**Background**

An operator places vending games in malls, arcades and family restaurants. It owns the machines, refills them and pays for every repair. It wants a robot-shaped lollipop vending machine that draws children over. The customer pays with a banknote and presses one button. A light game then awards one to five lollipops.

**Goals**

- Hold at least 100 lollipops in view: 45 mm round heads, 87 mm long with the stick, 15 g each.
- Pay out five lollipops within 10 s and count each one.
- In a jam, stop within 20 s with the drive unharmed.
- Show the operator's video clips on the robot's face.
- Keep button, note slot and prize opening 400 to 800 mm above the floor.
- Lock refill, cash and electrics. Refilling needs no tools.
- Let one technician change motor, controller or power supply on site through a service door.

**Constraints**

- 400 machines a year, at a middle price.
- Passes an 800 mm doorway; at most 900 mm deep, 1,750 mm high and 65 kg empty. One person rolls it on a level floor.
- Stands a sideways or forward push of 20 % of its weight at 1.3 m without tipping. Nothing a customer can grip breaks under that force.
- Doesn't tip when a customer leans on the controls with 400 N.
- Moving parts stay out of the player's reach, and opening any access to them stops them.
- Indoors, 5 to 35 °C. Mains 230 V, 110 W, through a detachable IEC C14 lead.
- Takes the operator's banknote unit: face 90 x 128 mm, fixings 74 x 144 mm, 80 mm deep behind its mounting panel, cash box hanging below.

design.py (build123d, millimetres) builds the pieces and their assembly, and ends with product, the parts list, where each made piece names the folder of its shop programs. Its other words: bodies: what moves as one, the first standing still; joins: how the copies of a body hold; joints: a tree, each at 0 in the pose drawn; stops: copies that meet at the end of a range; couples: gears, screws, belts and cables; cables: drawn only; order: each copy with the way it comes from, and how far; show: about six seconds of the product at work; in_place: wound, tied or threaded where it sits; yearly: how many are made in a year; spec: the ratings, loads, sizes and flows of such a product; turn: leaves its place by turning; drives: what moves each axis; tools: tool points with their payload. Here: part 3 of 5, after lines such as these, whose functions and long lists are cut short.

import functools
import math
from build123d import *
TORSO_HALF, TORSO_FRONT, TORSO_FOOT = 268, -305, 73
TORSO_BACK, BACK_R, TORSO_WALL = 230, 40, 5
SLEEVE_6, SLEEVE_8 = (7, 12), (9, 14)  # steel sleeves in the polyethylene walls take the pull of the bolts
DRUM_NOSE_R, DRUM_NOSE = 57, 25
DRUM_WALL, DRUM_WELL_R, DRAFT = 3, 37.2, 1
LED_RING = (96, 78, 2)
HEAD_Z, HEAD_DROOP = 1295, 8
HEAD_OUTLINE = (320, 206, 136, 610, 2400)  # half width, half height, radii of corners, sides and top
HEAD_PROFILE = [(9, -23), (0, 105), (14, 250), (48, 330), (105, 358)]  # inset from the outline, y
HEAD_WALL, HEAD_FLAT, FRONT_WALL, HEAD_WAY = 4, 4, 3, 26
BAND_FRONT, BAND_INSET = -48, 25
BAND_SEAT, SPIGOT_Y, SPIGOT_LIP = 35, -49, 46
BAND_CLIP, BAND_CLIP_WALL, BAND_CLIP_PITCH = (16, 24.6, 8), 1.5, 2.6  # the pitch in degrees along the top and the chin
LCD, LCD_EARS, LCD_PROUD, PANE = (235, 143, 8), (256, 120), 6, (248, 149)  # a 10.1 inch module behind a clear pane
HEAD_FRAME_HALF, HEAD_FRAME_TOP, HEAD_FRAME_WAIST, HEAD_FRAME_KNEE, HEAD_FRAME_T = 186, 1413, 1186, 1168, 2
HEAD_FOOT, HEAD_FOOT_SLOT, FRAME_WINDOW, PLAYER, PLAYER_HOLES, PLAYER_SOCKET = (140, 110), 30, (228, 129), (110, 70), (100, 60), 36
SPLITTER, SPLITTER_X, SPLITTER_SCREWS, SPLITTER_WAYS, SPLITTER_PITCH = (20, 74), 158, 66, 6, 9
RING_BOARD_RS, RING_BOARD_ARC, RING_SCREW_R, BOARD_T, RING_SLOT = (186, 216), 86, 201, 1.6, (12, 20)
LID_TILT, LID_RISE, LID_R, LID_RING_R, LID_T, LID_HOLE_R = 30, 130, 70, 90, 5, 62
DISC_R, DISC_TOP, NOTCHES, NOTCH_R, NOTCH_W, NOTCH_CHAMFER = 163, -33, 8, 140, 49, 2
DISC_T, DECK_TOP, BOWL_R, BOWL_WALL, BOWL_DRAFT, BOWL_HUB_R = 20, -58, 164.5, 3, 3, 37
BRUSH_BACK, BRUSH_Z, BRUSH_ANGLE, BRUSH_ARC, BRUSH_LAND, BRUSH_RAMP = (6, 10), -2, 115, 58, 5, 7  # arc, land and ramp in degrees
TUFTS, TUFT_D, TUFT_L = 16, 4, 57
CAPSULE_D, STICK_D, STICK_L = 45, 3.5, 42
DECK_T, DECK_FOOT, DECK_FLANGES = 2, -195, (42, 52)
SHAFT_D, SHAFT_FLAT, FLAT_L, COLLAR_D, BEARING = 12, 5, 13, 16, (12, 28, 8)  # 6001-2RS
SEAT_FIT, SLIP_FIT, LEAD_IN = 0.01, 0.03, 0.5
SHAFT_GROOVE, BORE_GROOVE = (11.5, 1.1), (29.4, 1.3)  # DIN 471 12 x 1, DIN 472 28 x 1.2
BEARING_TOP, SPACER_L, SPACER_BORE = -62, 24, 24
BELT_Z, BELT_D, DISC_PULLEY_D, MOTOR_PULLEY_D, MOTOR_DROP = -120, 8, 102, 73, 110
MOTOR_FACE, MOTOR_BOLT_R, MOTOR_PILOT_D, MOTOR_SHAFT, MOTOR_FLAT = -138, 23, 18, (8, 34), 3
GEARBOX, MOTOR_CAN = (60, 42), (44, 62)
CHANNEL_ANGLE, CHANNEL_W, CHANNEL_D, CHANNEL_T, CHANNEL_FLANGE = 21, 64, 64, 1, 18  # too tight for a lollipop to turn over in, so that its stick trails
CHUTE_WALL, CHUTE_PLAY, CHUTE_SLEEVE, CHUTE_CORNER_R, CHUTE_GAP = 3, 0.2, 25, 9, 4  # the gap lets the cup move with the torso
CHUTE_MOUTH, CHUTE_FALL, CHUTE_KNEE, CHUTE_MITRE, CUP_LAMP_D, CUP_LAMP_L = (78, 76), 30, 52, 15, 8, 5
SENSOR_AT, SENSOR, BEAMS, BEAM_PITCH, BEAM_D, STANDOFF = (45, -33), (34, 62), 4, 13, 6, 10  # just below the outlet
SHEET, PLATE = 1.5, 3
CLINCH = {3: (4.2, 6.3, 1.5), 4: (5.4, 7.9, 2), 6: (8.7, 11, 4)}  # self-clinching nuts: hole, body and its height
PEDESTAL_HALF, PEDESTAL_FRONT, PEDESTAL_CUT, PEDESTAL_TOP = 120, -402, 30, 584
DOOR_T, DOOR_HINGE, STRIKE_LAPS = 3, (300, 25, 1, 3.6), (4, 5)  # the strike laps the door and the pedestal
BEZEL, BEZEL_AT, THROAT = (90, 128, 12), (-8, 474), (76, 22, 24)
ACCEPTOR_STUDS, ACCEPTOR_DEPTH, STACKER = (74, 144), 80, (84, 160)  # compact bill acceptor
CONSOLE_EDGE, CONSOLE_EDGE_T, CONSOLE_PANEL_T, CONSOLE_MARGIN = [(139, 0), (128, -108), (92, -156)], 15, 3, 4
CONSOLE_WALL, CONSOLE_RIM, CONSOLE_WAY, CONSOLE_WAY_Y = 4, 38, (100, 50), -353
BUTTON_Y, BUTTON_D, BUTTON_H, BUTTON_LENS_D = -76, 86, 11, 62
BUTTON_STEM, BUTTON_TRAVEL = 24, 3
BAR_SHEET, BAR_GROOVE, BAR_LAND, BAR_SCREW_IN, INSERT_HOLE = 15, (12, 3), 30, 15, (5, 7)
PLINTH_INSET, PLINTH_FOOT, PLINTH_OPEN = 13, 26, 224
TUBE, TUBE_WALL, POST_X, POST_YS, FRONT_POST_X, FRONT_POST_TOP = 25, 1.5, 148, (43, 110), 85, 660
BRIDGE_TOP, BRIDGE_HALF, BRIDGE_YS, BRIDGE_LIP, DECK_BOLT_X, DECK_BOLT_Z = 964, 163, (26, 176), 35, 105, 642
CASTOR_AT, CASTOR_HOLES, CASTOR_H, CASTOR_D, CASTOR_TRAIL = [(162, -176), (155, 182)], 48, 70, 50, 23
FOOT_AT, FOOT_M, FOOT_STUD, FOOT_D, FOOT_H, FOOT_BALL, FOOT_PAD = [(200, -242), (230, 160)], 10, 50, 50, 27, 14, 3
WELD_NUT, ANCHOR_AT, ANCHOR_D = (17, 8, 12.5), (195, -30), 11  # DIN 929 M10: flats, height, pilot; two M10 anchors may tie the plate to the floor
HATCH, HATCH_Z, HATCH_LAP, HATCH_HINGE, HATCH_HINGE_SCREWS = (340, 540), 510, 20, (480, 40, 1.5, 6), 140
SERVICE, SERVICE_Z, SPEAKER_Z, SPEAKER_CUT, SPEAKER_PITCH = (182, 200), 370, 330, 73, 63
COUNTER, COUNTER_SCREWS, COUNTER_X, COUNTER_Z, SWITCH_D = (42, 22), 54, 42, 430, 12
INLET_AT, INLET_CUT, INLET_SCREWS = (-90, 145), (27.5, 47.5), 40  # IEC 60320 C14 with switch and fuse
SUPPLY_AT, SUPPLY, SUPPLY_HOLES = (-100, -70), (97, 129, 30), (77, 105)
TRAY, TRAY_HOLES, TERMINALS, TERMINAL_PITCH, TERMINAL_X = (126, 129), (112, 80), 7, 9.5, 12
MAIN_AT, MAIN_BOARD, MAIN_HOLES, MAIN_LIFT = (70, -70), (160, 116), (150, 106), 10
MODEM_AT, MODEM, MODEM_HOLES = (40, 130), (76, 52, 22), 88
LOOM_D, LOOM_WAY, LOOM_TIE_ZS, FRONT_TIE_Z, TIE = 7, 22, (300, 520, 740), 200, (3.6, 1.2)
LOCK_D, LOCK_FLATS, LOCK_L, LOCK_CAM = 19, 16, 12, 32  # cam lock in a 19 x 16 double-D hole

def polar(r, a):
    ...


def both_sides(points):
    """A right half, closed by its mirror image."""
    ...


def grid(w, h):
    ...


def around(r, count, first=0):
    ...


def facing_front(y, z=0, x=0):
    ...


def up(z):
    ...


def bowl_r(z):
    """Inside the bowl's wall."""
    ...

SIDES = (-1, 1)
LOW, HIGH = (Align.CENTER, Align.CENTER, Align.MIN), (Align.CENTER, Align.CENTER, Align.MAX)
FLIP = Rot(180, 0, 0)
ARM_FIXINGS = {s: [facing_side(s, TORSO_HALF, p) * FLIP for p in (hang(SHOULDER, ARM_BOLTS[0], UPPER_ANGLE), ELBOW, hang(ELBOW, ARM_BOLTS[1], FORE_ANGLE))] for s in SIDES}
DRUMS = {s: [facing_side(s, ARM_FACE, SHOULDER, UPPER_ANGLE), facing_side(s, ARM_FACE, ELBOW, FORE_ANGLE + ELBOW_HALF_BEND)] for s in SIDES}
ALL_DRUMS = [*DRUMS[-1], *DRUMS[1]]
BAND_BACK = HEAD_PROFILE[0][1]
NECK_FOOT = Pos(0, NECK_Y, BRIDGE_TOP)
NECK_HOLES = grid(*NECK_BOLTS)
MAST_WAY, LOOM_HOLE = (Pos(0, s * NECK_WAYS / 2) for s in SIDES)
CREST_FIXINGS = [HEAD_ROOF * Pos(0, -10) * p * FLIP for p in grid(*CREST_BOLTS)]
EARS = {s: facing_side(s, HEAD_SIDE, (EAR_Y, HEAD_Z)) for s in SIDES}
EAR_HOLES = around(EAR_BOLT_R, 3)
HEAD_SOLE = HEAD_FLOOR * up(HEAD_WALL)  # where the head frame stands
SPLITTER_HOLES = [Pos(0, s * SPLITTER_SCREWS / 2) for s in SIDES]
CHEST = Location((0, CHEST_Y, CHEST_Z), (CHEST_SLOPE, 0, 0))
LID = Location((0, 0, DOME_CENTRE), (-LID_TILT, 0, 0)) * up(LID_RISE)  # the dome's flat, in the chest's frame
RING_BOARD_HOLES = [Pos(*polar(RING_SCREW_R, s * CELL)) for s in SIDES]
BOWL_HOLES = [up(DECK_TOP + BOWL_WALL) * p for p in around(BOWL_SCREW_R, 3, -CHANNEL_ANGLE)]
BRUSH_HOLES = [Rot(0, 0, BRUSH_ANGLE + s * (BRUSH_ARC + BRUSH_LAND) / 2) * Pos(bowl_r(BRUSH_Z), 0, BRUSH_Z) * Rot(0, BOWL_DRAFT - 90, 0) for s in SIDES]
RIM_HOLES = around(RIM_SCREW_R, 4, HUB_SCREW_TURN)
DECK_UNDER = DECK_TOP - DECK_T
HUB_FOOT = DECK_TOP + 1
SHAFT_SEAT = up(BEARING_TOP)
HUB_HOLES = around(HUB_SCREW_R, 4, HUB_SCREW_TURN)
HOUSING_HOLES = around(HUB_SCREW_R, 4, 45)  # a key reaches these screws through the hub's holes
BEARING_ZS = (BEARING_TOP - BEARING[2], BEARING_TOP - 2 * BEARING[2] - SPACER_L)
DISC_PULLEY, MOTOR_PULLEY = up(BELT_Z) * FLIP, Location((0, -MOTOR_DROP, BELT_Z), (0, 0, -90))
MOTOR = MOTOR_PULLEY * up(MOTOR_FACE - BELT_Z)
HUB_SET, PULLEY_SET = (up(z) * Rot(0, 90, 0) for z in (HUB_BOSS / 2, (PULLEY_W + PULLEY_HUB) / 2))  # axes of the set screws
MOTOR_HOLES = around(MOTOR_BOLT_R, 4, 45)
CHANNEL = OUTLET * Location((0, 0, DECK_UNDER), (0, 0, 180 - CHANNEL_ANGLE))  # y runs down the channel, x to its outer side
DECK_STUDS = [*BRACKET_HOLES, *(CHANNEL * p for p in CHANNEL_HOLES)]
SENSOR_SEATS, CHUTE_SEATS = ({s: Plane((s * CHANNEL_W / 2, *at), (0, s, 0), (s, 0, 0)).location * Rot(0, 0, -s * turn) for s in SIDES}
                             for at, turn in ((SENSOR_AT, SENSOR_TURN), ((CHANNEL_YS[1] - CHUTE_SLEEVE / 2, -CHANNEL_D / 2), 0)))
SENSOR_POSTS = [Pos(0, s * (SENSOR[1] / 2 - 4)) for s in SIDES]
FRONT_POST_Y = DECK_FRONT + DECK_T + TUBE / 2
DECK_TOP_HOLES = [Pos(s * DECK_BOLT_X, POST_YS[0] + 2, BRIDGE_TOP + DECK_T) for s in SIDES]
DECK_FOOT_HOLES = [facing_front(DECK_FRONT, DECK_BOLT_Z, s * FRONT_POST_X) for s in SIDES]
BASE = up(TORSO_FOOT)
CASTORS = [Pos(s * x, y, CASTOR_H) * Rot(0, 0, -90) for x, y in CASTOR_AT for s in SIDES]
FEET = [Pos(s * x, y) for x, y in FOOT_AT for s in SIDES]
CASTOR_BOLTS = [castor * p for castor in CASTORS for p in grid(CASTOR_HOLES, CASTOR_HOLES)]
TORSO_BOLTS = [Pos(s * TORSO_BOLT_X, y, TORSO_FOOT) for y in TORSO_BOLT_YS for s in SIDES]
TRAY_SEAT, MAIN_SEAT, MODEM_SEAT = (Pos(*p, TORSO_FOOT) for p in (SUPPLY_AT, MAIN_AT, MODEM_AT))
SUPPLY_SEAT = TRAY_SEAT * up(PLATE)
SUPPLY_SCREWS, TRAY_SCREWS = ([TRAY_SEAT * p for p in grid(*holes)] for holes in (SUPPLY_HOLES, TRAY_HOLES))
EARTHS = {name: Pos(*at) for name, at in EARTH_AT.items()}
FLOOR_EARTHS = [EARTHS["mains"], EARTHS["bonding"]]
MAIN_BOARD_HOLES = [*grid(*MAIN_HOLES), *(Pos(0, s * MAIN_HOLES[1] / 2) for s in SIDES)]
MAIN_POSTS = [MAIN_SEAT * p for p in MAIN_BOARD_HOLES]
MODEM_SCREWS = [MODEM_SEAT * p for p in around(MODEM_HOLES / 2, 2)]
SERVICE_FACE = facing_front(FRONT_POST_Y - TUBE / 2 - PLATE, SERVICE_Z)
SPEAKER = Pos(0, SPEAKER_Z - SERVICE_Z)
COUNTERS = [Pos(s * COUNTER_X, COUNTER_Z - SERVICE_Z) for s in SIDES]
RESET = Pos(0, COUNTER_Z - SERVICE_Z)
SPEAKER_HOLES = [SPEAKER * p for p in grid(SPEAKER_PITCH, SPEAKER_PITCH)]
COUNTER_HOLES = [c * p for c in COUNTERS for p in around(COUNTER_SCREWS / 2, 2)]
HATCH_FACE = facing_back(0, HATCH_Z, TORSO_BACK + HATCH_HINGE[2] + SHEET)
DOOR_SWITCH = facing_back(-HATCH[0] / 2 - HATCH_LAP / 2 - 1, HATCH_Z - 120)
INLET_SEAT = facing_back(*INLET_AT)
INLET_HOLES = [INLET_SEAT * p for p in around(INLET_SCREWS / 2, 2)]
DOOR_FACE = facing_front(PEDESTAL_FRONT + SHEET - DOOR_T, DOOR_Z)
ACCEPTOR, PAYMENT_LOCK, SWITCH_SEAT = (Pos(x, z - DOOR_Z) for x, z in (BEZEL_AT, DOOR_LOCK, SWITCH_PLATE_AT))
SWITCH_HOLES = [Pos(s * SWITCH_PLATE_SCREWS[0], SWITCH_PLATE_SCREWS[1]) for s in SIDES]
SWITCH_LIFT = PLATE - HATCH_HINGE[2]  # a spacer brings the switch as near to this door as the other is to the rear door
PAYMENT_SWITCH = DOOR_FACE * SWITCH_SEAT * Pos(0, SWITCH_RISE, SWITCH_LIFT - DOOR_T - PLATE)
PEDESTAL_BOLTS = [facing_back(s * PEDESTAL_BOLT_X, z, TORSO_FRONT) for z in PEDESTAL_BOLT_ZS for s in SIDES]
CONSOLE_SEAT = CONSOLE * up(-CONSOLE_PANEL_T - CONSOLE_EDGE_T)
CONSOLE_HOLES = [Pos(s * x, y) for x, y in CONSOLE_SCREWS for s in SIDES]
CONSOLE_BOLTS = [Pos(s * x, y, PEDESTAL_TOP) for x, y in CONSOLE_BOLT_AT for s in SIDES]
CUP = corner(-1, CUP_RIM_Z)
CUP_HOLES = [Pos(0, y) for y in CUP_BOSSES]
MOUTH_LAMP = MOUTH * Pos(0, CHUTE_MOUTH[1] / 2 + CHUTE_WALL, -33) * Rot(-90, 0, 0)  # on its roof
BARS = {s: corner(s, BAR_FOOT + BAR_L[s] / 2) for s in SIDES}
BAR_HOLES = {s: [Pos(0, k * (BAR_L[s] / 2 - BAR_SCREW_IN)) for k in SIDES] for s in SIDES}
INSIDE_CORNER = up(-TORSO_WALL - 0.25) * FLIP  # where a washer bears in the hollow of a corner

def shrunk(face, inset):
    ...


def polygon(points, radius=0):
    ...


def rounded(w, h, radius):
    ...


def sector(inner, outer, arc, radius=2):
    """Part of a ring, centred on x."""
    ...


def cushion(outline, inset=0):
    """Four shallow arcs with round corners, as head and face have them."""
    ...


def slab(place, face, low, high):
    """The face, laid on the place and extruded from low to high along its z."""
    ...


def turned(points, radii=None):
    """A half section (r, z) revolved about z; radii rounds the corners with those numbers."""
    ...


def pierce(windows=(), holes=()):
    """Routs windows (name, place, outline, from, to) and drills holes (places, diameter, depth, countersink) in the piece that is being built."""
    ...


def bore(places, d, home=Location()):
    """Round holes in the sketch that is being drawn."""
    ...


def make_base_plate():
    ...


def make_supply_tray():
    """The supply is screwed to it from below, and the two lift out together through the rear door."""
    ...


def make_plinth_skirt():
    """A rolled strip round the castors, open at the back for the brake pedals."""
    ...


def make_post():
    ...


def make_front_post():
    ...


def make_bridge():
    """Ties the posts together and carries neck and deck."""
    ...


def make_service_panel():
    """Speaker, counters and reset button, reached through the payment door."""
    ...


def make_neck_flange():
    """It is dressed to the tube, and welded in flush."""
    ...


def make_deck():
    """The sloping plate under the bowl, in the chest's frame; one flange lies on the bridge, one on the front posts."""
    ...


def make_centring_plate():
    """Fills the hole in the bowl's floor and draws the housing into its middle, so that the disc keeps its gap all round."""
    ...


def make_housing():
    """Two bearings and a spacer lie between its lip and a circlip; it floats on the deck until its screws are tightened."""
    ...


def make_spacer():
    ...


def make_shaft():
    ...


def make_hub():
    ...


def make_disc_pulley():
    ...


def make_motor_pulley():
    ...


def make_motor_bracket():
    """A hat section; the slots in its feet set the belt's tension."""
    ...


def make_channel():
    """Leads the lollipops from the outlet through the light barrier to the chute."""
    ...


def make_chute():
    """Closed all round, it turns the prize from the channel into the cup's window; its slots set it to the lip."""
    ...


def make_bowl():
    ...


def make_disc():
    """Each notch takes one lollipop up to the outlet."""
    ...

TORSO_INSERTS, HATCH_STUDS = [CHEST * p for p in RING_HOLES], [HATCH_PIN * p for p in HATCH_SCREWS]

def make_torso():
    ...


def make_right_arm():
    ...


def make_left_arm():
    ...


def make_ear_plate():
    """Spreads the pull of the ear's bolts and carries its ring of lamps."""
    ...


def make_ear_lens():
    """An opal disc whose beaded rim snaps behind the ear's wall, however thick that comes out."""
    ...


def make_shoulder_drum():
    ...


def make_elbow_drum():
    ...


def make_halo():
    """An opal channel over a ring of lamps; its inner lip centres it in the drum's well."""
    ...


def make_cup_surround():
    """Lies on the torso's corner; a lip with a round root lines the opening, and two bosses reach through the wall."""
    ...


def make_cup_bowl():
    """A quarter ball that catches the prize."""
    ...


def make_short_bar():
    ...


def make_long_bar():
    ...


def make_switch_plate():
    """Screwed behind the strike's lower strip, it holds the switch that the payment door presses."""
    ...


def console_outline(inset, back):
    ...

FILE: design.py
def make_console_edge():
    """A thick opal frame, lit from within."""
    with BuildPart() as edge:
        with BuildSketch():
            add(console_outline(0, CONSOLE_MARGIN))
            add(console_outline(CONSOLE_RIM, CONSOLE_RIM - 10), mode=Mode.SUBTRACT)
            bore(CONSOLE_HOLES, 4.5)
        extrude(amount=CONSOLE_EDGE_T)
    return edge.part


def make_console_panel():
    with BuildPart() as panel:
        with BuildSketch():
            add(console_outline(CONSOLE_MARGIN, 0))
            bore([Pos(0, BUTTON_Y)], BUTTON_STEM + 0.5)
            bore(CONSOLE_HOLES, 4.5)
        extrude(amount=-CONSOLE_PANEL_T)
    return panel.part


# ================================================================ bare circuit boards
def board(outline, holes, d):
    with BuildPart() as laminate:
        with BuildSketch():
            add(outline)
            bore(holes, d)
        extrude(amount=BOARD_T)
    return laminate.part


def make_main_board():
    return board(rounded(*MAIN_BOARD, 3), MAIN_BOARD_HOLES, 3.2)


def make_ring_board():
    """A quarter of the running light: four cells."""
    return board(sector(*RING_BOARD_RS, RING_BOARD_ARC), RING_BOARD_HOLES, 4.3)


def make_emitter_board():
    return board(rounded(*SENSOR, 2), SENSOR_POSTS, 3.2)


def make_receiver_board():
    return board(rounded(*SENSOR, 2), SENSOR_POSTS, 3.2)


# ================================================================ fasteners; a screw's shank points to -z
HEADS = {"ISO7380": {3: (5.7, 1.65), 4: (7.6, 2.2), 5: (9.5, 2.75), 6: (10.5, 3.3)}, "ISO7045": {3: (5.6, 2.4), 4: (8, 3.1)},
         "ISO4017": {6: (10, 4), 8: (13, 5.3)}, "ISO10642": {3: (6.7, 1.85), 4: (9, 2.5)}, "WOOD": {3: (6, 1.5)}}
NUTS = {3: (5.5, 2.4), 4: (7, 3.2), 6: (10, 5.2), CUP_LAMP_D: (10, 2), 12: (15, 2), LOCK_D: (22, 3)}
NYLOC_HEIGHTS = {3: 4, 4: 5, 6: 7}
WASHER_4, WASHER_5, WASHER_6, WASHER_8, PENNY_4, LARGE_6 = (4.3, 9, 0.8), (5.3, 10, 1), (6.4, 12, 1.6), (8.4, 16, 1.6), (4.3, 16, 1.2), (6.4, 18, 1.6)
BOLT_WASHERS = {6: LARGE_6, 8: WASHER_8}

def hexagon(flats):
    with BuildSketch() as sketch:
        RegularPolygon(flats / 2, 6, major_radius=False)
    return sketch.face()


def make_screw(standard, d, length):
    across, high = HEADS[standard][d]
    r, rim = d / 2, across / 2
    shank = [(0, -length), (0.38 * d, -length), (r, 0.12 * d - length)]
    with BuildPart() as screw:
        if standard == "ISO4017":
            add(turned([*shank, (r, 0), (0, 0)]))
            extrude(hexagon(across), high)
        elif standard in ("ISO7380", "ISO7045"):
            add(turned([*shank, (r, 0), (rim, 0), (rim, high), (0, high)], {5: 0.85 * high}))
            extrude(up(high) * hexagon(0.6 * d), -0.6 * high, mode=Mode.SUBTRACT)
        else:
            add(turned([*shank, (r, -high), (rim, 0), (0, 0)]))
            extrude(hexagon(0.6 * d), -0.7 * high, mode=Mode.SUBTRACT)
    return screw.part


def make_bolt(d, length):
    """With a captive washer, whose underside lies on z = 0."""
    _, across, thick = BOLT_WASHERS[d]
    with BuildPart() as bolt:
        add(up(thick) * make_screw("ISO4017", d, length))
        Cylinder(across / 2, thick, align=LOW)
    return bolt.part


def make_security_screw(d, length):
    with BuildPart() as screw:
        add(make_screw("ISO7380", d, length))
        Cylinder(d / 8, HEADS["ISO7380"][d][1], align=LOW)  # the pin keeps a plain key out
    return screw.part


def make_weld_nut():
    flats, high, pilot = WELD_NUT
    with BuildPart() as nut:
        extrude(hexagon(flats), -high)
        Cylinder(pilot / 2 - 0.05, 1, align=LOW)
        Hole(FOOT_M / 2)
    return nut.part


def make_set_screw(d, length):
    with BuildPart() as screw:
        add(turned([(0, -length), (0.38 * d, -length), (d / 2, 0.12 * d - length), (d / 2, 0), (0, 0)]))
        extrude(hexagon(d / 2), -3, mode=Mode.SUBTRACT)
    return screw.part


def make_nut(d):
    with BuildPart() as nut:
        extrude(hexagon(NUTS[d][0]), NUTS[d][1])
        Hole(d / 2)
    return nut.part


def make_nyloc(d):
    flats, body = NUTS[d]
    with BuildPart() as nut:
        extrude(hexagon(flats), body)
        with Locations(up(body)):
            Cone(0.47 * flats, 0.4 * flats, NYLOC_HEIGHTS[d] - body, align=LOW)
        Hole(d / 2)
    return nut.part


def make_ring(bore_d, outer_d, high, z=0):
    """Washers, inserts, standoffs, rings of bearings and of lamps."""
    with BuildPart() as ring:
        with BuildSketch(Plane.XY.offset(z)):
            Circle(outer_d / 2)
            Circle(bore_d / 2, mode=Mode.SUBTRACT)
        extrude(amount=high)
    return ring.part


def make_stud(length=12):
    with BuildPart() as stud:
        Cylinder(4 / 2, length, align=LOW)
        chamfer(stud.edges().sort_by(Axis.Z)[-1], 0.45)
    return stud.part


def make_clinch_nut(d):
    shank, body, high = CLINCH[d]
    return turned([(d / 2, -0.9), (shank / 2, -0.9), (shank / 2, 0), (body / 2, 0), (body / 2, high), (d / 2, high)])


def make_cable_tie():
    """Drawn tight round a post and the loom on its +x side."""
    width, thick = TIE
    with BuildSketch() as bundle:
        with Locations((TUBE / 2 + LOOM_D / 2, 0)):
            Polygon(*both_sides([(TUBE / 2, TUBE + LOOM_D / 2), (TUBE / 2, LOOM_D / 2), (2, -LOOM_D / 2 - 0.2)]), rotation=90, align=None)
        fillet(bundle.vertices(), 2 * TUBE_WALL)
    with BuildPart() as tie:
        with BuildSketch():
            add(shrunk(bundle.face(), -thick))
            with Locations((0, TUBE / 2)):
                Rectangle(6.4, 4.6, align=(Align.CENTER, Align.MIN))  # ratchet head
            add(bundle.face(), mode=Mode.SUBTRACT)
        extrude(amount=width / 2, both=True)
    return tie.part


def make_cable_bush(hole, wall):
    r = hole / 2
    return turned([(r - 1.2, -wall), (r, -wall), (r, 0), (r + 1.5, 0), (r + 1.5, 1.5), (r - 1.2, 1.5)], {5: 1})


def make_rivet_nut():
    return turned([(3, -15), (4.5, -15), (4.5, -1.5), (6, 0), (3.25, 0), (3.25, -7), (3, -7)])


def make_board_post():
    with BuildPart() as post:
        extrude(hexagon(5.5), MAIN_LIFT)
        Cylinder(3 / 2, 6, align=HIGH)
        with Locations(up(MAIN_LIFT)):
            Hole(3 / 2, 6)
    return post.part


def make_circlip(groove_d, width, lug, thick):
    """On a shaft; with a negative width, in a bore."""
    r = groove_d / 2
    with BuildPart() as clip:
        with BuildSketch():
            add(sector(*sorted((r, r + width)), 320, 0.3))
            for s in SIDES:
                add(sector(*sorted((r, r + lug)), 28 if lug > 0 else 20, 0.3), rotation=s * 150)
        extrude(amount=-thick)
    return clip.part


# ================================================================ bought units
AXLE = Location((-CASTOR_TRAIL, 0, CASTOR_D / 2 - CASTOR_H), (90, 0, 0))
PEDAL_PIN = Location((-33, 0, -14.5), (90, 0, 0))


def make_castor_plate():
    with BuildPart() as plate:
        extrude(rounded(60, 60, 5), -2)
        with GridLocations(CASTOR_HOLES, CASTOR_HOLES, 2, 2):
            Hole(6.2 / 2)
        add(turned([(0, -2), (15, -2), (18.5, -6), (4, -6), (4, -12.2), (6, -12.2), (4, -14), (0, -14)]))  # ball race and king pin
    return plate.part


def make_castor_fork():
    with BuildPart() as fork:
        extrude(Plane.XZ * polygon([(20, -10), (-39, -10), (-31, -54), (-16, -54), (20, -18)], 4), 14.5, both=True)
        with Locations(up(-12)):
            Box(100, 25, 60, align=HIGH, mode=Mode.SUBTRACT)
        with Locations((-40, 0, -10)):
            Box(40, 25, 6, mode=Mode.SUBTRACT)
        add(turned([(0, -6), (18.5, -6), (20, -10), (0, -10)]))  # lower ball race
        Hole(4.1)
        with Locations(AXLE):
            Cylinder(3, 38)
        with Locations(PEDAL_PIN):
            Cylinder(2.5, 31)
    return fork.part


def make_castor_wheel():
    with BuildPart() as wheel:
        add(AXLE * turned([(3.1, -12.3), (7, -12.3), (7, -10), (CASTOR_D / 2, -10), (CASTOR_D / 2, 10), (7, 10), (7, 12.3), (3.1, 12.3)], {3: 3, 4: 3}))
    return wheel.part


def make_castor_pedal():
    with BuildPart() as pedal:
        extrude(Plane.XZ * polygon([(-33, -13), (-71, -18), (-71, -21), (-33, -16)], 1), 12, both=True)
        with Locations(PEDAL_PIN):
            Cylinder(4, 24)
            Hole(2.6)
    return pedal.part


BALL_Z = FOOT_PAD + 3 + FOOT_BALL / 2 - FOOT_H


def make_foot_stud():
    """The top of its hexagon lies on z = 0; a spanner reaches that under the skirt."""
    with BuildPart() as stud:
        Cylinder(FOOT_M / 2, FOOT_STUD, align=LOW)
        chamfer(stud.edges().sort_by(Axis.Z)[-1], 0.9)
        extrude(hexagon(13), -6)
        with Locations(up(BALL_Z)):
            Sphere(FOOT_BALL / 2)
            Cylinder(0.29 * FOOT_BALL, -BALL_Z, align=LOW)
    return stud.part


def make_foot_base():
    r, sole, top = FOOT_D / 2, FOOT_PAD - FOOT_H, BALL_Z + 0.24 * FOOT_BALL
    with BuildPart() as base:
        add(turned([(0, -FOOT_H), (r - 1, -FOOT_H), (r - 1, sole), (r, sole), (r, sole + 4), (0.85 * FOOT_BALL, top - 0.2 * FOOT_BALL), (0.72 * FOOT_BALL, top), (0, top)], {4: 1.6}))
        with Locations(up(BALL_Z)):
            Sphere(FOOT_BALL / 2 + 0.1, mode=Mode.SUBTRACT)
    return base.part


def make_gearmotor():
    with BuildPart() as motor:
        Cylinder(GEARBOX[0] / 2, GEARBOX[1], align=HIGH)
        with Locations(up(-GEARBOX[1])):
            Cylinder(MOTOR_CAN[0] / 2, MOTOR_CAN[1], align=HIGH)
        chamfer(motor.edges().filter_by(GeomType.CIRCLE).sort_by(Axis.Z)[0], 2)
        with Locations(*(Pos(0, s * 14, -GEARBOX[1] - MOTOR_CAN[1]) for s in SIDES)):
            Box(4.8, 0.8, 8, align=HIGH)  # tabs
        with Locations(*MOTOR_HOLES):
            Hole(5 / 2, 10)
        Cylinder(MOTOR_PILOT_D / 2, 2, align=LOW)
        Hole(MOTOR_SHAFT[0] / 2 + 0.02, 10)
    return motor.part


def make_motor_shaft():
    with BuildPart() as shaft:
        with Locations(up(-10)):
            Cylinder((MOTOR_SHAFT[0] - SLIP_FIT) / 2, MOTOR_SHAFT[1] + 10, align=LOW)
        with Locations((MOTOR_FLAT + 1, 0, MOTOR_SHAFT[1])):
            Box(2, MOTOR_SHAFT[0], 22, align=HIGH, mode=Mode.SUBTRACT)
    return shaft.part


def make_belt():
    big, small = DISC_PULLEY_D / 2, MOTOR_PULLEY_D / 2
    a = math.degrees(math.asin((big - small) / MOTOR_DROP))
    with BuildPart() as belt:
        with BuildLine() as path:
            upper, lower = CenterArc((0, 0), big, -a, 180 + 2 * a), CenterArc((0, -MOTOR_DROP), small, 180 + a, 180 - 2 * a)
            Line(upper @ 1, lower @ 0)
            Line(lower @ 1, upper @ 0)
        with BuildSketch(Plane(upper @ 0, z_dir=upper % 0)):
            Circle(BELT_D / 2)
        sweep(path=path.wire())
    return belt.part


def make_brush():
    """Bent to the bowl's wall, in the chest's frame. Its tufts roof the outlet: they sweep off what rides on the disc, and part for the sticks."""
    wall, (thick, high) = bowl_r(BRUSH_Z), BRUSH_BACK
    half = BRUSH_ARC / 2 + BRUSH_LAND + BRUSH_RAMP
    with BuildPart() as brush:
        with BuildSketch(Plane.XZ.rotated((0, 0, BRUSH_ANGLE - half))), Locations(Location((wall, BRUSH_Z), -BOWL_DRAFT)):
            Rectangle(thick, high, align=(Align.MAX, Align.CENTER))
        revolve(axis=Axis.Z, revolution_arc=2 * half)
        for s in SIDES:  # both ends are pared to ramps
            ramp = [polar(wall - 1, BRUSH_ANGLE + s * (half + 0.5)), *(polar(wall - thick - 0.5, BRUSH_ANGLE + s * (half - a)) for a in (BRUSH_RAMP, -0.5))]
            extrude(up(BRUSH_Z) * polygon(ramp), high, both=True, mode=Mode.SUBTRACT)
        with Locations(up(BRUSH_Z)), PolarLocations(wall - 1, TUFTS, BRUSH_ANGLE - BRUSH_ARC / 2, BRUSH_ARC, endpoint=True):
            Cylinder(TUFT_D / 2, TUFT_L + thick - 1, rotation=(0, -90, 0), align=LOW)
        pierce(holes=[([p * up(thick) for p in BRUSH_HOLES], 3.4, thick + 1, 6.8)])
    return brush.part


def make_band_clip():
    length, width, high = BAND_CLIP
    with BuildPart() as clip:
        Box(length, width, high, align=LOW)
        with Locations(up(BAND_CLIP_WALL)):
            Box(length, width - 2 * BAND_CLIP_WALL, high, align=LOW, mode=Mode.SUBTRACT)
            CounterSinkHole(3.2 / 2, 6.1 / 2, counter_sink_angle=90)
    return clip.part


def make_hinge_leaf(size, side, holes=(), hole_d=0):
    """Open flat on z = 0, the pin along y; the fixed leaf (-1) carries the pin."""
    length, width, leaf, knuckle = size
    count = 2 * round(length / 80 + 1.4) + 1
    pitch = length / count
    with BuildPart() as hinge:
        with Locations((side * (width + knuckle + 0.4) / 4, 0)):
            Box((width - knuckle - 0.4) / 2, length, leaf, align=LOW)
        with Locations(*((0, (k + 0.5) * pitch - length / 2) for k in range(side > 0, count, 2))):
            with Locations((side * knuckle / 2, 0)):
                Box(knuckle, pitch - 0.2, leaf, align=LOW)
            with Locations(Location((0, 0, knuckle / 2), (90, 0, 0))):
                Cylinder(knuckle / 2, pitch - 0.2)
        with Locations(Location((0, 0, knuckle / 2), (90, 0, 0))):
            Cylinder(knuckle / 4 + 0.04 * (side > 0), length - 0.2, mode=Mode.SUBTRACT if side > 0 else Mode.ADD)
        if holes:
            with Locations(*holes):
                Hole(hole_d / 2)
    return hinge.part


def make_lock_barrel():
    with BuildPart() as barrel:
        Cylinder(LOCK_D / 2, LOCK_L, align=HIGH)
        Box(LOCK_D, LOCK_FLATS, 2 * LOCK_L, mode=Mode.INTERSECT)
        add(turned([(0, 0), (11.5, 0), (11.5, 1.5), (10.5, 2.5), (0, 2.5)]))
        Hole(13.1 / 2)
    return barrel.part


CAM_ROOT = -LOCK_L - 0.2


def make_lock_plug():
    with BuildPart() as plug:
        with Locations(up(CAM_ROOT)):
            Cylinder(13 / 2, 2.5 - CAM_ROOT, align=LOW)
            Box(6.5, 6.5, 2, align=HIGH)  # drives the cam
        with Locations(up(CAM_ROOT - 2)):
            Cylinder(4 / 2, 5.5, align=LOW, mode=Mode.SUBTRACT)
        with Locations(up(2.5)):
            Box(2, 7.5, 10.5, align=HIGH, mode=Mode.SUBTRACT)  # keyway
    return plug.part


def make_lock_cam(crank):
    """Cranked forward, so that it turns in just behind the frame."""
    root, tip = CAM_ROOT, CAM_ROOT + crank
    with BuildPart() as cam:
        section = [(-8, root), (10, root), (10, tip), (LOCK_CAM, tip), (LOCK_CAM, tip - 2), (12, tip - 2), (12, root - 2), (-8, root - 2)]
        extrude(Plane.XZ * polygon(section), 8, both=True)
        fillet(cam.edges().filter_by(Axis.Z).filter_by(lambda e: not 0 < e.center().X < LOCK_CAM - 1), 5)
        Box(6.6, 6.6, 4 * LOCK_L, mode=Mode.SUBTRACT)
    return cam.part


def make_key():
    with BuildPart() as key:
        with BuildSketch(Plane.YZ):
            Rectangle(7.5, 16)
            with Locations((0, 16)):
                Ellipse(11, 12)
            with Locations((0, 23)):
                Circle(2.5, mode=Mode.SUBTRACT)
        extrude(amount=1, both=True)
    return key.part


def make_switch_body():
    """A push switch for a 12 mm hole, with two solder tags."""
    with BuildPart() as switch:
        add(turned([(0, -20), (SWITCH_D / 2, -20), (SWITCH_D / 2, 0), (7.5, 0), (7.5, 1), (3.1, 1), (3.1, -8), (0, -8)]))
        with Locations(*(Pos(s * 3, 0, -20) for s in SIDES)):
            Box(0.6, 2.8, 6, align=HIGH)
    return switch.part


def make_switch_plunger(proud):
    return turned([(0, proud - 9.5), (3, proud - 9.5), (3, proud), (0, proud)], {2: 0.4})


TERMINAL_BLOCK = TERMINALS * TERMINAL_PITCH + 1.5


def make_supply():
    width, length, high = SUPPLY
    with BuildPart() as supply:
        Box(width, length, 1.5, align=LOW)
        with Locations((0, -8.5)):
            Box(width, length - 17, high, align=LOW)
        with Locations((TERMINAL_X, length / 2 - 9.5)):
            Box(TERMINAL_BLOCK, 15, 17, align=LOW)  # terminals: L, N, earth, 2 x minus, 2 x plus
            with GridLocations(TERMINAL_PITCH, 0, TERMINALS + 1, 1):
                Box(1.5, 15, 25, align=LOW)
        with Locations((0, -8.5, high)), GridLocations(8, 0, 10, 1):
            Box(4, length - 40, 2, mode=Mode.SUBTRACT)  # vents
        with GridLocations(*SUPPLY_HOLES, 2, 2):
            Cylinder(3 / 2, 2.6, align=LOW, mode=Mode.SUBTRACT)
    return supply.part


def make_terminal_cover():
    end, top = SUPPLY[1] / 2, SUPPLY[2] - 0.5
    section = [(end - 17, top), (end, top), (end, top - 7), (end - 1.2, top - 7), (end - 1.2, top - 1.2), (end - 17, top - 1.2)]
    with BuildPart() as cover:
        extrude(Plane.YZ.offset(TERMINAL_X) * polygon(section), TERMINAL_BLOCK / 2, both=True)
    return cover.part


def make_inlet_boot():
    """Covers the inlet's tabs and links; its mouth is 1 mm a side smaller than the body that it is stretched over."""
    body = rounded(INLET_CUT[0] - 0.4, INLET_CUT[1] - 0.4, 2.3)
    with BuildPart() as boot:
        extrude(up(-10) * shrunk(body, -1.2), -36)
        extrude(shrunk(body, 1), -44.8, mode=Mode.SUBTRACT)
        extrude(Pos(0, -13.5) * rounded(22, 16, 4), -50, mode=Mode.SUBTRACT)
    return boot.part


def make_inlet():
    with BuildPart() as inlet:
        with BuildSketch():
            RectangleRounded(31, 51.5, 2)
            SlotCenterToCenter(INLET_SCREWS, 10)
        extrude(amount=3)
        extrude(rounded(INLET_CUT[0] - 0.4, INLET_CUT[1] - 0.4, 2.3), -24)
        extrude(Pos(0, -13.5, 3) * polygon(both_sides([(12.3, -8.3), (12.3, 3.3), (7.3, 8.3)])), 16.5, dir=(0, 0, -1), mode=Mode.SUBTRACT)
        with Locations((-7, -15.5, -15), (7, -15.5, -15), (0, -11.5, -15)):
            Box(2, 4, 32)  # pins, and their tabs behind
        with Locations((0, 14, 3)):
            Box(19.2, 13, 12, mode=Mode.SUBTRACT)
        with Locations((0, 14, 0)):
            Cylinder(1.2, 16, rotation=(90, 0, 0), mode=Mode.SUBTRACT)  # the rocker's pivot
        with Locations((0, 0, 3)):
            Box(24, 8, 1, mode=Mode.SUBTRACT)  # fuse drawer
        with Locations(*(up(3) * p for p in around(INLET_SCREWS / 2, 2))):
            CounterSinkHole(3.4 / 2, 6.8 / 2, counter_sink_angle=90)
    return inlet.part


def make_rocker():
    with BuildPart() as rocker:
        extrude(Pos(0, 14) * (Plane.XZ * polygon([(-9.6, 7), (0, 4), (9.6, 3.5), (9.6, -3), (-9.6, -3)])), 6.3, both=True)
        with Locations((0, 14, 0)):
            Cylinder(1.2, 16, rotation=(90, 0, 0))
    return rocker.part


def make_modem():
    with BuildPart() as modem:
        extrude(rounded(*MODEM[:2], 4), MODEM[2])
        extrude(rounded(MODEM_HOLES + 10, 20, 3), 1.5)
        with Locations(*around(MODEM_HOLES / 2, 2)):
            Hole(3.4 / 2)
        with Locations((MODEM[0] / 2 - 10, MODEM[1] / 2 - 10)):
            Cylinder(4, 70, align=LOW)  # aerial
    return modem.part


def make_speaker():
    r = SPEAKER_CUT / 2 - 0.5
    with BuildPart() as speaker:
        extrude(rounded(78, 78, 9), 0.8)
        add(turned([(0, -34), (25, -34), (25, -20), (28, -20), (r, 0), (0, 0)]))
        add(turned([(0, -13), (9, -17), (r - 7, 0), (r - 2, 0), (r - 2, 1), (0, 1)]), mode=Mode.SUBTRACT)  # cone
        with GridLocations(SPEAKER_PITCH, SPEAKER_PITCH, 2, 2):
            Hole(4 / 2)
    return speaker.part


def make_counter():
    with BuildPart() as counter:
        extrude(rounded(COUNTER_SCREWS + 8, COUNTER[1] + 4, 2), 1.5)
        extrude(rounded(COUNTER[0] - 0.6, COUNTER[1] - 0.6, 1.5), -40)
        with Locations(up(1.5)):
            Box(26, 7, 2, mode=Mode.SUBTRACT)
        with Locations(*around(COUNTER_SCREWS / 2, 2)):
            Hole(3.4 / 2)
    return counter.part


def make_acceptor():
    """Its face stands through the door; the stacker hangs below."""
    w, h, proud = BEZEL
    with BuildPart() as acceptor:
        extrude(up(-DOOR_T) * rounded(w, h, 3), proud + DOOR_T)
        chamfer(acceptor.faces().sort_by(Axis.Z)[-1].edges(), 3)
        with Locations(*(Pos(0, s * (h / 4 + 5), proud) for s in SIDES)):
            Box(w - 14, h / 4 + 4, 1.6, mode=Mode.SUBTRACT)  # fields for the labels
        with Locations((0, 0, proud)):
            Box(THROAT[0], THROAT[1], proud, mode=Mode.SUBTRACT)
        extrude(up(-DOOR_T) * rounded(w - 2, ACCEPTOR_STUDS[1] + 12, 3), -2)
        with Locations(up(-DOOR_T)):
            Box(STACKER[0], h - 4, ACCEPTOR_DEPTH, align=HIGH)
        with Locations((0, -h / 2 - 20, -14)):
            Box(STACKER[0] - 26, 60, ACCEPTOR_DEPTH - 14, align=HIGH)
            Box(*STACKER, ACCEPTOR_DEPTH - 14, align=(Align.CENTER, Align.MAX, Align.MAX))
        with GridLocations(*ACCEPTOR_STUDS, 2, 2):
            Hole(4.5 / 2)
    return acceptor.part


def make_throat():
    """The lit lip that the bill is laid on."""
    w, h, out = THROAT
    root = BEZEL[2] / 2
    section = [(h / 2, root), (h / 2, root + 9), (h / 2 - 4, root + 9), (2, root + 2), (0, root + 2), (6 - h / 2, root + out), (-h / 2, root + out - 2), (-h / 2, root)]
    with BuildPart() as throat:
        extrude(Plane.YZ * polygon(section), w / 2, both=True)
    return throat.part


def make_button_bezel():
    r, well, stem = BUTTON_D / 2, BUTTON_LENS_D / 2 + 0.3, BUTTON_STEM / 2
    with BuildPart() as bezel:
        add(turned([(0, -32), (stem, -32), (stem, 0), (r, 0), (r - 1, BUTTON_H), (well, BUTTON_H), (well, 2), (5.1, 2), (5.1, -20), (0, -20)], {4: 7}))
        with Locations(up(-32)):
            Box(10, 21, 18, align=HIGH)  # microswitch and lamp holder
    return bezel.part


def make_button_lens():
    r, low = BUTTON_LENS_D / 2, 2 + BUTTON_TRAVEL
    with BuildPart() as lens:
        with BuildSketch(Plane.XZ):
            with BuildLine():
                Polyline((0, BUTTON_H + 9), (0, -14), (5, -14), (5, low), (r, low), (r, BUTTON_H + 3))
                TangentArc((0, BUTTON_H + 9), (r, BUTTON_H + 3), tangent=(1, 0))
            make_face()
        revolve(axis=Axis.Z)
    return lens.part


def make_button_nut():
    return make_ring(BUTTON_STEM, 36, 8)


def make_screen():
    """Its ears lie on z = 0, and it looks along -z."""
    with BuildPart() as screen:
        with Locations(up(-LCD_PROUD)):
            Box(*LCD, align=LOW)
        with BuildSketch():
            with GridLocations(0, LCD_EARS[1], 1, 2):
                SlotCenterToCenter(LCD_EARS[0], 10)
            bore(grid(*LCD_EARS), 3.4)
        extrude(amount=BOARD_T)
    return screen.part


def make_splitter():
    """Six keyed sockets side by side, for the loom, the player, the ears, the band and the screen."""
    with BuildPart() as splitter:
        add(board(rounded(*SPLITTER, 2), SPLITTER_HOLES, 3.2))
        with Locations(up(BOARD_T)), GridLocations(0, SPLITTER_PITCH, 1, SPLITTER_WAYS):
            Box(17.4, 5.8, 7, align=LOW)  # JST XH, six poles
    return splitter.part


def make_player():
    with BuildPart() as player:
        add(board(rounded(*PLAYER, 3), grid(*PLAYER_HOLES), 3.2))
        with Locations((-10, 0, BOARD_T)):
            Box(24, 24, 8, align=LOW)  # processor under its sink
        with Locations((-22, -29, BOARD_T)):
            Box(26, 7, 7, align=LOW)  # socket for the screen
        with Locations((PLAYER_SOCKET, 0, BOARD_T)):
            Box(8, 20, 7, align=LOW)  # socket for the loom
    return player.part


def make_light_band():
    """Silicone neon, pressed into the clips on the seat between the two shells."""
    steps = ((BAND_FRONT, BAND_INSET), ((BAND_FRONT + BAND_BACK) / 2, BAND_INSET - 11), (BAND_BACK, HEAD_PROFILE[0][0]))
    with BuildPart() as band:
        loft([facing_front(y, HEAD_Z) * cushion(HEAD_OUTLINE, inset) for y, inset in steps])
        add(slab(facing_front(BAND_BACK, HEAD_Z), cushion(HEAD_OUTLINE, BAND_SEAT - BAND_CLIP_WALL), -1, BAND_BACK - BAND_FRONT + 1), mode=Mode.SUBTRACT)
    return band.part


def make_strip(length):
    with BuildPart() as strip:
        Box(10, length, 2, align=LOW)
    return strip.part


def make_cup_lamp():
    """Its round lens lies inside the chute, its nut and leads outside."""
    r, lens = CUP_LAMP_D / 2, -CHUTE_WALL - 2
    return turned([(0, lens), (r + 1, lens), (r + 1, -CHUTE_WALL), (r, -CHUTE_WALL), (r, CUP_LAMP_L), (0, CUP_LAMP_L)], {1: 1.9})


def make_lollipop():
    with BuildPart() as lollipop:
        Sphere(CAPSULE_D / 2)
        Cylinder(STICK_D / 2, CAPSULE_D / 2 + STICK_L, align=LOW)
    return lollipop.part


# ================================================================ where the small parts sit
# The heap in the dome, in the chest's frame: x, y, z of each head, lean and heading of its stick.
HEAP = {"Pink": [(-81, 36, 15, 50, 100), (-23, -91, 32, 40, 100), (112, -72, -10, 45, 90), (-4, -98, -10, 55, 80), (80, -107, -10, 55, 100), (56, -121, 28, 65, 90)],
        "Green": [(-120, 44, -10, 50, 90), (-105, -62, 14, 45, 130), (21, -126, 58, 45, 90), (-73, -110, 36, 55, 90), (-41, -127, -10, 55, 100)],
        "Mint": [(-117, -15, 32, 45, 90), (-133, -1, -10, 55, 100), (-39, -58, -10, 65, 100), (24, -38, -7, 50, 60), (-6, -133, 21, 60, 80)],
        "White": [(-40, 15, -3, 50, 100), (-16, -22, 11, 50, 90), (70, -46, -10, 50, 70), (-82, -105, -10, 45, 90)],
        "Lilac": [(-92, -24, -10, 45, 80), (-61, -35, 24, 50, 100), (40, -82, -10, 40, 80), (30, -130, -10, 60, 90)]}
SWEETS = {colour: [CHEST * Pos(x, y, z) * Rot(0, 0, heading) * Rot(0, lean, 0) for x, y, z, lean, heading in heads] for colour, heads in HEAP.items()}
ARM_BOLT_SEATS = [p * up(TORSO_WALL) for s in SIDES for p in ARM_FIXINGS[s]]
EAR_BOLT_SEATS = [EARS[s] * p * FLIP * up(HEAD_WALL) for s in SIDES for p in EAR_HOLES]
CREST_BOLT_SEATS = [p * up(HEAD_WALL) for p in CREST_FIXINGS]
TORSO_BOLT_SEATS, PEDESTAL_BOLT_SEATS = [p * FLIP * up(PLATE) for p in TORSO_BOLTS], [p * up(TORSO_WALL) for p in PEDESTAL_BOLTS]
CONSOLE_BOLT_SEATS = [p * up(CONSOLE_WALL) for p in CONSOLE_BOLTS]
NECK_BOLT_SEATS = [seat * p for seat in (NECK_FOOT * FLIP * up(PLATE), HEAD_SOLE * up(HEAD_FRAME_T)) for p in NECK_HOLES]
BAR_SCREW_SEATS = [BARS[s] * p * INSIDE_CORNER for s in SIDES for p in BAR_HOLES[s]]
CUP_SCREW_SEATS = [CUP * p * INSIDE_CORNER for p in CUP_HOLES]
STUD_NUT_SEATS = [CHEST * p * up(DECK_T + t) for p, t in zip(DECK_STUDS, 4 * [DECK_T] + 4 * [CHANNEL_T])]
CHUTE_STUDS = [CHEST * CHANNEL * seat * up(-CHANNEL_T) for seat in CHUTE_SEATS.values()]
STUD_NUT_SEATS += [p * up(CHANNEL_T + CHUTE_PLAY + CHUTE_WALL) for p in CHUTE_STUDS]
HINGE_NUT_SEATS = [p * FLIP * up(TORSO_WALL) for p in HATCH_STUDS]
DECK_NUT_SEATS = [p * FLIP * up(DECK_T + TUBE) for p in DECK_FOOT_HOLES]
SENSORS = {s: CHEST * CHANNEL * SENSOR_SEATS[s] * up(STANDOFF - CHANNEL_T + BOARD_T) * FLIP for s in SIDES}
EARTH_STUDS = [*(BASE * up(-PLATE) * p for p in FLOOR_EARTHS), *(face * EARTHS[name] * FLIP for face, name in ((up(PEDESTAL_TOP), "pedestal"), (DOOR_FACE, "payment door"), (HATCH_FACE, "rear door")))]
EARTH_SEATS = [p * up(wall) for p, wall in zip(EARTH_STUDS, (PLATE, PLATE, SHEET, DOOR_T, SHEET))]
TIES = [*(Location((POST_X, POST_YS[1], z), (0, 0, 180)) for z in LOOM_TIE_ZS), *(Location((s * FRONT_POST_X, FRONT_POST_Y, FRONT_TIE_Z), (0, 0, 90 + 90 * s)) for s in SIDES)]
LOCK_WALLS = (LID_T, DOOR_T, SHEET)
SWITCHES = [SERVICE_FACE * RESET, DOOR_SWITCH, PAYMENT_SWITCH]
LID_SEAT, BRACKET = CHEST * LID, CHEST * Pos(0, -MOTOR_DROP, DECK_UNDER)
CUP_LAMP = CUP * MOUTH_LAMP
CONSOLE_LAMP = CONSOLE_SEAT * Pos(0, CONSOLE_EDGE[-1][1] + CONSOLE_RIM, CONSOLE_EDGE_T / 2) * Rot(-90, 0, 90)

if __name__ == "__main__":
    make_screw, make_security_screw, make_bolt, make_nut, make_nyloc, make_clinch_nut, make_ring = (functools.cache(f) for f in (make_screw, make_security_screw, make_bolt, make_nut, make_nyloc, make_clinch_nut, make_ring))
    post, front_post, flange, halo, ring_board = make_post(), make_front_post(), make_neck_flange(), make_halo(), make_ring_board()
    shoulder_drum, elbow_drum, ear_plate, ear_lens = make_shoulder_drum(), make_elbow_drum(), make_ear_plate(), make_ear_lens()
    castor_plate, castor_fork, castor_wheel, castor_pedal = make_castor_plate(), make_castor_fork(), make_castor_wheel(), make_castor_pedal()
    weld_nut, foot_stud, foot_base, band_clip = make_weld_nut(), make_foot_stud(), make_foot_base(), make_band_clip()
    long_stud, security_screw = make_stud(16), make_security_screw(3, 6)
    stud, cable_tie, rivet_nut, board_post, counter = make_stud(), make_cable_tie(), make_rivet_nut(), make_board_post(), make_counter()
    barrel, plug, switch, lollipop = make_lock_barrel(), make_lock_plug(), make_switch_body(), make_lollipop()
    insert, standoff, large_washer = make_ring(4, 5, 5, -5), make_ring(3, 4.2, STANDOFF), make_ring(*LARGE_6)
    lamp_ring, on_washer = make_ring(LED_RING[1], LED_RING[0], LED_RING[2]), up(LARGE_6[2])

    assembly = Compound(children=[
        # welded frame, castors and feet
        BASE * make_base_plate(),  # Base plate-1
        *[p * up(PLATE) * make_clinch_nut(6) for p in CASTOR_BOLTS],  # Castor nut
        *[p * up(CASTOR_H) * weld_nut for p in FEET],  # Foot nut
        up(PLINTH_FOOT) * make_plinth_skirt(),  # Plinth skirt-1
        *[Pos(s * POST_X, y, TORSO_FOOT) * post for y in POST_YS for s in SIDES],  # Post
        *[Pos(s * FRONT_POST_X, FRONT_POST_Y, TORSO_FOOT) * front_post for s in SIDES],  # Front post
        up(BRIDGE_TOP) * make_bridge(),  # Bridge-1
        *[p * FLIP * up(DECK_T + PLATE) * make_clinch_nut(6) for p in DECK_TOP_HOLES],  # Bridge nut

        NECK_FOOT * LOOM_HOLE * make_cable_bush(LOOM_WAY, PLATE),  # Neck bush-1
        *[p * cable_tie for p in TIES],  # Cable tie
        SERVICE_FACE * make_service_panel(),  # Service panel-1
        *[p * castor_plate for p in CASTORS[:2]],  # Front castor plate
        *[p * castor_fork for p in CASTORS[:2]],  # Front castor fork
        *[p * castor_wheel for p in CASTORS[:2]],  # Front castor wheel
        *[p * castor_plate for p in CASTORS[2:]],  # Rear castor plate
        *[p * castor_fork for p in CASTORS[2:]],  # Rear castor fork
        *[p * castor_wheel for p in CASTORS[2:]],  # Rear castor wheel
        *[p * castor_pedal for p in CASTORS[2:]],  # Rear castor pedal
        *[p * FLIP * up(2) * make_screw("ISO4017", 6, 10) for p in CASTOR_BOLTS],  # Castor bolt
        *[p * up(FOOT_H) * foot_stud for p in FEET],  # Levelling foot stud
        *[p * up(FOOT_H) * foot_base for p in FEET],  # Levelling foot base
        # earth studs; electrics on the floor and on the service panel
        *[p * stud for p in EARTH_STUDS],  # Earth stud
        *[p * make_ring(*WASHER_4) for p in EARTH_SEATS],  # Earth washer
        *[p * up(WASHER_4[2]) * make_nyloc(4) for p in EARTH_SEATS],  # Earth nut
        TRAY_SEAT * make_supply_tray(),  # Supply tray-1
        SUPPLY_SEAT * make_supply(),  # Power supply-1
        SUPPLY_SEAT * make_terminal_cover(),  # Terminal cover-1
        *[p * FLIP * make_screw("ISO7045", 3, 5) for p in SUPPLY_SCREWS],  # Supply screw
        *[p * up(PLATE) * make_screw("ISO7045", 3, 8) for p in TRAY_SCREWS],  # Tray screw
        *[p * board_post for p in MAIN_POSTS],  # Board post
        MAIN_SEAT * up(MAIN_LIFT) * make_main_board(),  # Main board-1
        *[p * up(MAIN_LIFT + BOARD_T) * make_screw("ISO7045", 3, 6) for p in MAIN_POSTS],  # Main board screw
        MODEM_SEAT * make_modem(),  # Modem-1
        *[p * up(1.5) * make_screw("ISO7045", 3, 6) for p in MODEM_SCREWS],  # Modem screw
        SERVICE_FACE * SPEAKER * make_speaker(),  # Speaker-1
        *[SERVICE_FACE * p * up(0.8) * make_screw("ISO7045", 3, 6) for p in SPEAKER_HOLES],  # Speaker screw
        *[SERVICE_FACE * p * counter for p in COUNTERS],  # Counter
        *[SERVICE_FACE * p * up(1.5) * make_screw("ISO7045", 3, 6) for p in COUNTER_HOLES],  # Counter screw
        SWITCHES[0] * switch,  # Reset switch-1
        *[p * switch for p in SWITCHES[1:]],  # Door switch
        SWITCHES[0] * make_switch_plunger(4),  # Reset plunger-1
        *[p * make_switch_plunger(HATCH_HINGE[2]) for p in SWITCHES[1:]],  # Door plunger
        *[p * FLIP * up(wall) * make_nut(SWITCH_D) for p, wall in zip(SWITCHES, (PLATE, TORSO_WALL, SWITCH_LIFT + PLATE))],  # Switch nut
        DOOR_FACE * SWITCH_SEAT * up(-DOOR_T - PLATE) * make_switch_plate(),  # Switch plate-1
        SWITCHES[2] * make_ring(SWITCH_D + 0.2, 16, SWITCH_LIFT, -SWITCH_LIFT),  # Switch spacer-1
        *[DOOR_FACE * SWITCH_SEAT * p * FLIP * up(DOOR_T + 2 * PLATE) * make_screw("ISO7045", 3, 6) for p in SWITCH_HOLES],  # Switch plate screw
        # deck, drive and channel
        CHEST * make_deck(),  # Deck-1
        *[CHEST * p * stud for p in DECK_STUDS],  # Deck stud
        *[CHEST * p * FLIP * up(BOWL_WALL + DECK_T) * make_clinch_nut(3) for p in BOWL_HOLES],  # Bowl nut
        CHEST * up(DECK_TOP) * make_housing(),  # Bearing housing-1
        *[CHEST * up(z) * make_ring(17.7, *BEARING[1:]) for z in BEARING_ZS],  # Bearing outer ring
        *[CHEST * up(z) * make_ring(BEARING[0], 17.1, BEARING[2]) for z in BEARING_ZS],  # Bearing inner ring
        CHEST * up(BEARING_ZS[0] - SPACER_L) * make_spacer(),  # Bearing spacer-1
        CHEST * up(BEARING_ZS[1]) * make_circlip(BORE_GROOVE[0], -2.6, -4.8, 1.2),  # Bore circlip-1
        CHEST * up(DECK_TOP) * make_centring_plate(),  # Centring plate-1
        *[CHEST * up(DECK_TOP + PLATE) * p * make_screw("ISO7380", 5, 12) for p in HOUSING_HOLES],  # Housing screw
        CHEST * SHAFT_SEAT * make_shaft(),  # Shaft-1
        CHEST * up(BEARING_ZS[1]) * make_circlip(SHAFT_GROOVE[0], 1.8, 3.3, 1),  # Shaft circlip-1
        CHEST * up(DECK_TOP) * make_ring(COLLAR_D + 0.4, 34, 0.8),  # Dust washer-1
        CHEST * up(HUB_FOOT) * make_hub(),  # Hub-1
        CHEST * up(HUB_FOOT) * HUB_SET * up(SHAFT_FLAT + 8) * make_set_screw(4, 8),  # Hub set screw-1
        CHEST * DISC_PULLEY * make_disc_pulley(),  # Disc pulley-1
        CHEST * DISC_PULLEY * PULLEY_SET * up(SHAFT_FLAT + 8) * make_set_screw(5, 8),  # Disc pulley set screw-1
        BRACKET * make_motor_bracket(),  # Motor bracket-1
        CHEST * MOTOR * make_gearmotor(),  # Gearmotor-1
        CHEST * MOTOR * make_motor_shaft(),  # Gearmotor shaft-1
        *[CHEST * MOTOR * p * up(DECK_T) * make_screw("ISO7380", 5, 10) for p in MOTOR_HOLES],  # Motor screw
        CHEST * MOTOR_PULLEY * make_motor_pulley(),  # Motor pulley-1
        CHEST * MOTOR_PULLEY * PULLEY_SET * up(MOTOR_FLAT + 10) * make_set_screw(5, 10),  # Motor pulley set screw-1
        CHEST * up(BELT_Z) * make_belt(),  # Belt-1
        CHEST * CHANNEL * make_channel(),  # Prize channel-1
        *[p * stud for p in CHUTE_STUDS],  # Chute stud
        CUP * make_chute(),  # Cup chute-1
        CUP_LAMP * make_cup_lamp(),  # Cup lamp-1
        CUP_LAMP * make_nut(CUP_LAMP_D),  # Cup lamp nut-1
        *[CHEST * CHANNEL * SENSOR_SEATS[s] * p * up(-CHANNEL_T) * standoff for s in SIDES for p in SENSOR_POSTS],  # Sensor standoff
        SENSORS[-1] * make_emitter_board(),  # Emitter board-1
        SENSORS[1] * make_receiver_board(),  # Receiver board-1
        *[SENSORS[s] * p * FLIP * make_screw("ISO7045", 3, 6) for s in SIDES for p in SENSOR_POSTS],  # Sensor screw
        *[p * make_ring(*WASHER_4) for p in STUD_NUT_SEATS],  # Stud washer
        *[p * up(WASHER_4[2]) * make_nyloc(4) for p in STUD_NUT_SEATS],  # Stud nut
        *[p * make_screw("ISO4017", 6, 10) for p in DECK_TOP_HOLES],  # Deck top bolt
        *[p * make_screw("ISO4017", 6, 40) for p in DECK_FOOT_HOLES],  # Deck foot bolt
        *[p * FLIP * up(DECK_T + TUBE_WALL) * make_ring(6.4, 12, 21.6) for p in DECK_FOOT_HOLES],  # Post sleeve
        *[p * make_ring(*WASHER_6) for p in DECK_NUT_SEATS],  # Deck washer
        *[p * up(WASHER_6[2]) * make_nyloc(6) for p in DECK_NUT_SEATS],  # Deck nut
        # torso, arms, cup and light bars
        Pos() * make_torso(),  # Torso-1
        *[p * insert for p in TORSO_INSERTS],  # Torso insert
        *[p * FLIP * rivet_nut for p in TORSO_BOLTS],  # Torso rivet nut
        *[p * make_bolt(6, 20) for p in TORSO_BOLT_SEATS],  # Torso bolt
        Pos() * make_left_arm(),  # Left arm-1
        Pos() * make_right_arm(),  # Right arm-1
        *[p * rivet_nut for s in SIDES for p in (*ARM_FIXINGS[s], *DRUMS[s])],  # Arm rivet nut
        *[p * FLIP * make_ring(*SLEEVE_6, TORSO_WALL) for p in ARM_BOLT_SEATS],  # Arm sleeve
        *[p * make_bolt(6, 20) for p in ARM_BOLT_SEATS],  # Arm bolt
        *[DRUMS[s][0] * shoulder_drum for s in SIDES],  # Shoulder drum
        *[DRUMS[s][1] * elbow_drum for s in SIDES],  # Elbow drum
        *[p * up(DRUM_WALL) * large_washer for p in ALL_DRUMS],  # Drum washer
        *[p * up(DRUM_WALL) * on_washer * make_screw("ISO7380", 6, 20) for p in ALL_DRUMS],  # Drum screw
        *[p * up(DRUM_NOSE) * lamp_ring for p in ALL_DRUMS],  # Drum lamp ring
        *[p * up(DRUM_NOSE) * halo for p in ALL_DRUMS],  # Halo
        CUP * make_cup_surround(),  # Cup surround-1
        CUP * make_cup_bowl(),  # Cup bowl-1
        *[p * insert for p in CUP_SCREW_SEATS],  # Cup insert
        *[p * make_ring(*PENNY_4) for p in CUP_SCREW_SEATS],  # Cup washer
        *[p * up(PENNY_4[2]) * make_screw("ISO7045", 4, 6) for p in CUP_SCREW_SEATS],  # Cup screw
        BARS[-1] * make_short_bar(),  # Short light bar-1
        BARS[1] * make_long_bar(),  # Long light bar-1
        BARS[-1] * up(BAR_GROOVE[1]) * FLIP * make_strip(200),  # Short lamp strip-1
        BARS[1] * up(BAR_GROOVE[1]) * FLIP * make_strip(400),  # Long lamp strip-1
        *[BARS[s] * p * FLIP * insert for s in SIDES for p in BAR_HOLES[s]],  # Bar insert
        *[p * make_ring(*PENNY_4) for p in BAR_SCREW_SEATS],  # Bar washer
        *[p * up(PENNY_4[2]) * make_screw("ISO7045", 4, 12) for p in BAR_SCREW_SEATS],  # Bar screw
        INLET_SEAT * make_inlet(),  # Mains inlet-1
        INLET_SEAT * make_rocker(),  # Mains rocker-1
        INLET_SEAT * make_inlet_boot(),  # Inlet boot-1
        *[p * up(3) * make_screw("ISO10642", 3, 14) for p in INLET_HOLES],  # Inlet screw
        *[p * FLIP * up(TORSO_WALL) * make_nyloc(3) for p in INLET_HOLES],  # Inlet nut
        # bowl, disc, dome and ring
        CHEST * make_bowl(),  # Bowl-1
        *[CHEST * p * make_screw("ISO10642", 3, 8) for p in BOWL_HOLES],  # Bowl screw
        *[CHEST * p * make_ring(3, 4, BOWL_WALL, -BOWL_WALL) for p in BRUSH_HOLES],  # Bowl insert
        CHEST * up(DISC_TOP) * make_disc(),  # Disc-1
        *[CHEST * up(DISC_TOP) * p * make_ring(*WASHER_5) for p in HUB_HOLES],  # Disc washer
        *[CHEST * up(DISC_TOP + WASHER_5[2]) * p * make_screw("ISO7380", 5, 16) for p in HUB_HOLES],  # Disc screw
        *[CHEST * up(DISC_TOP) * p * make_screw("WOOD", 3, 12) for p in RIM_HOLES],  # Rim screw
        CHEST * make_brush(),  # Wiper brush-1
        *[CHEST * p * up(BRUSH_BACK[0]) * make_screw("ISO10642", 3, 10) for p in BRUSH_HOLES],  # Brush screw
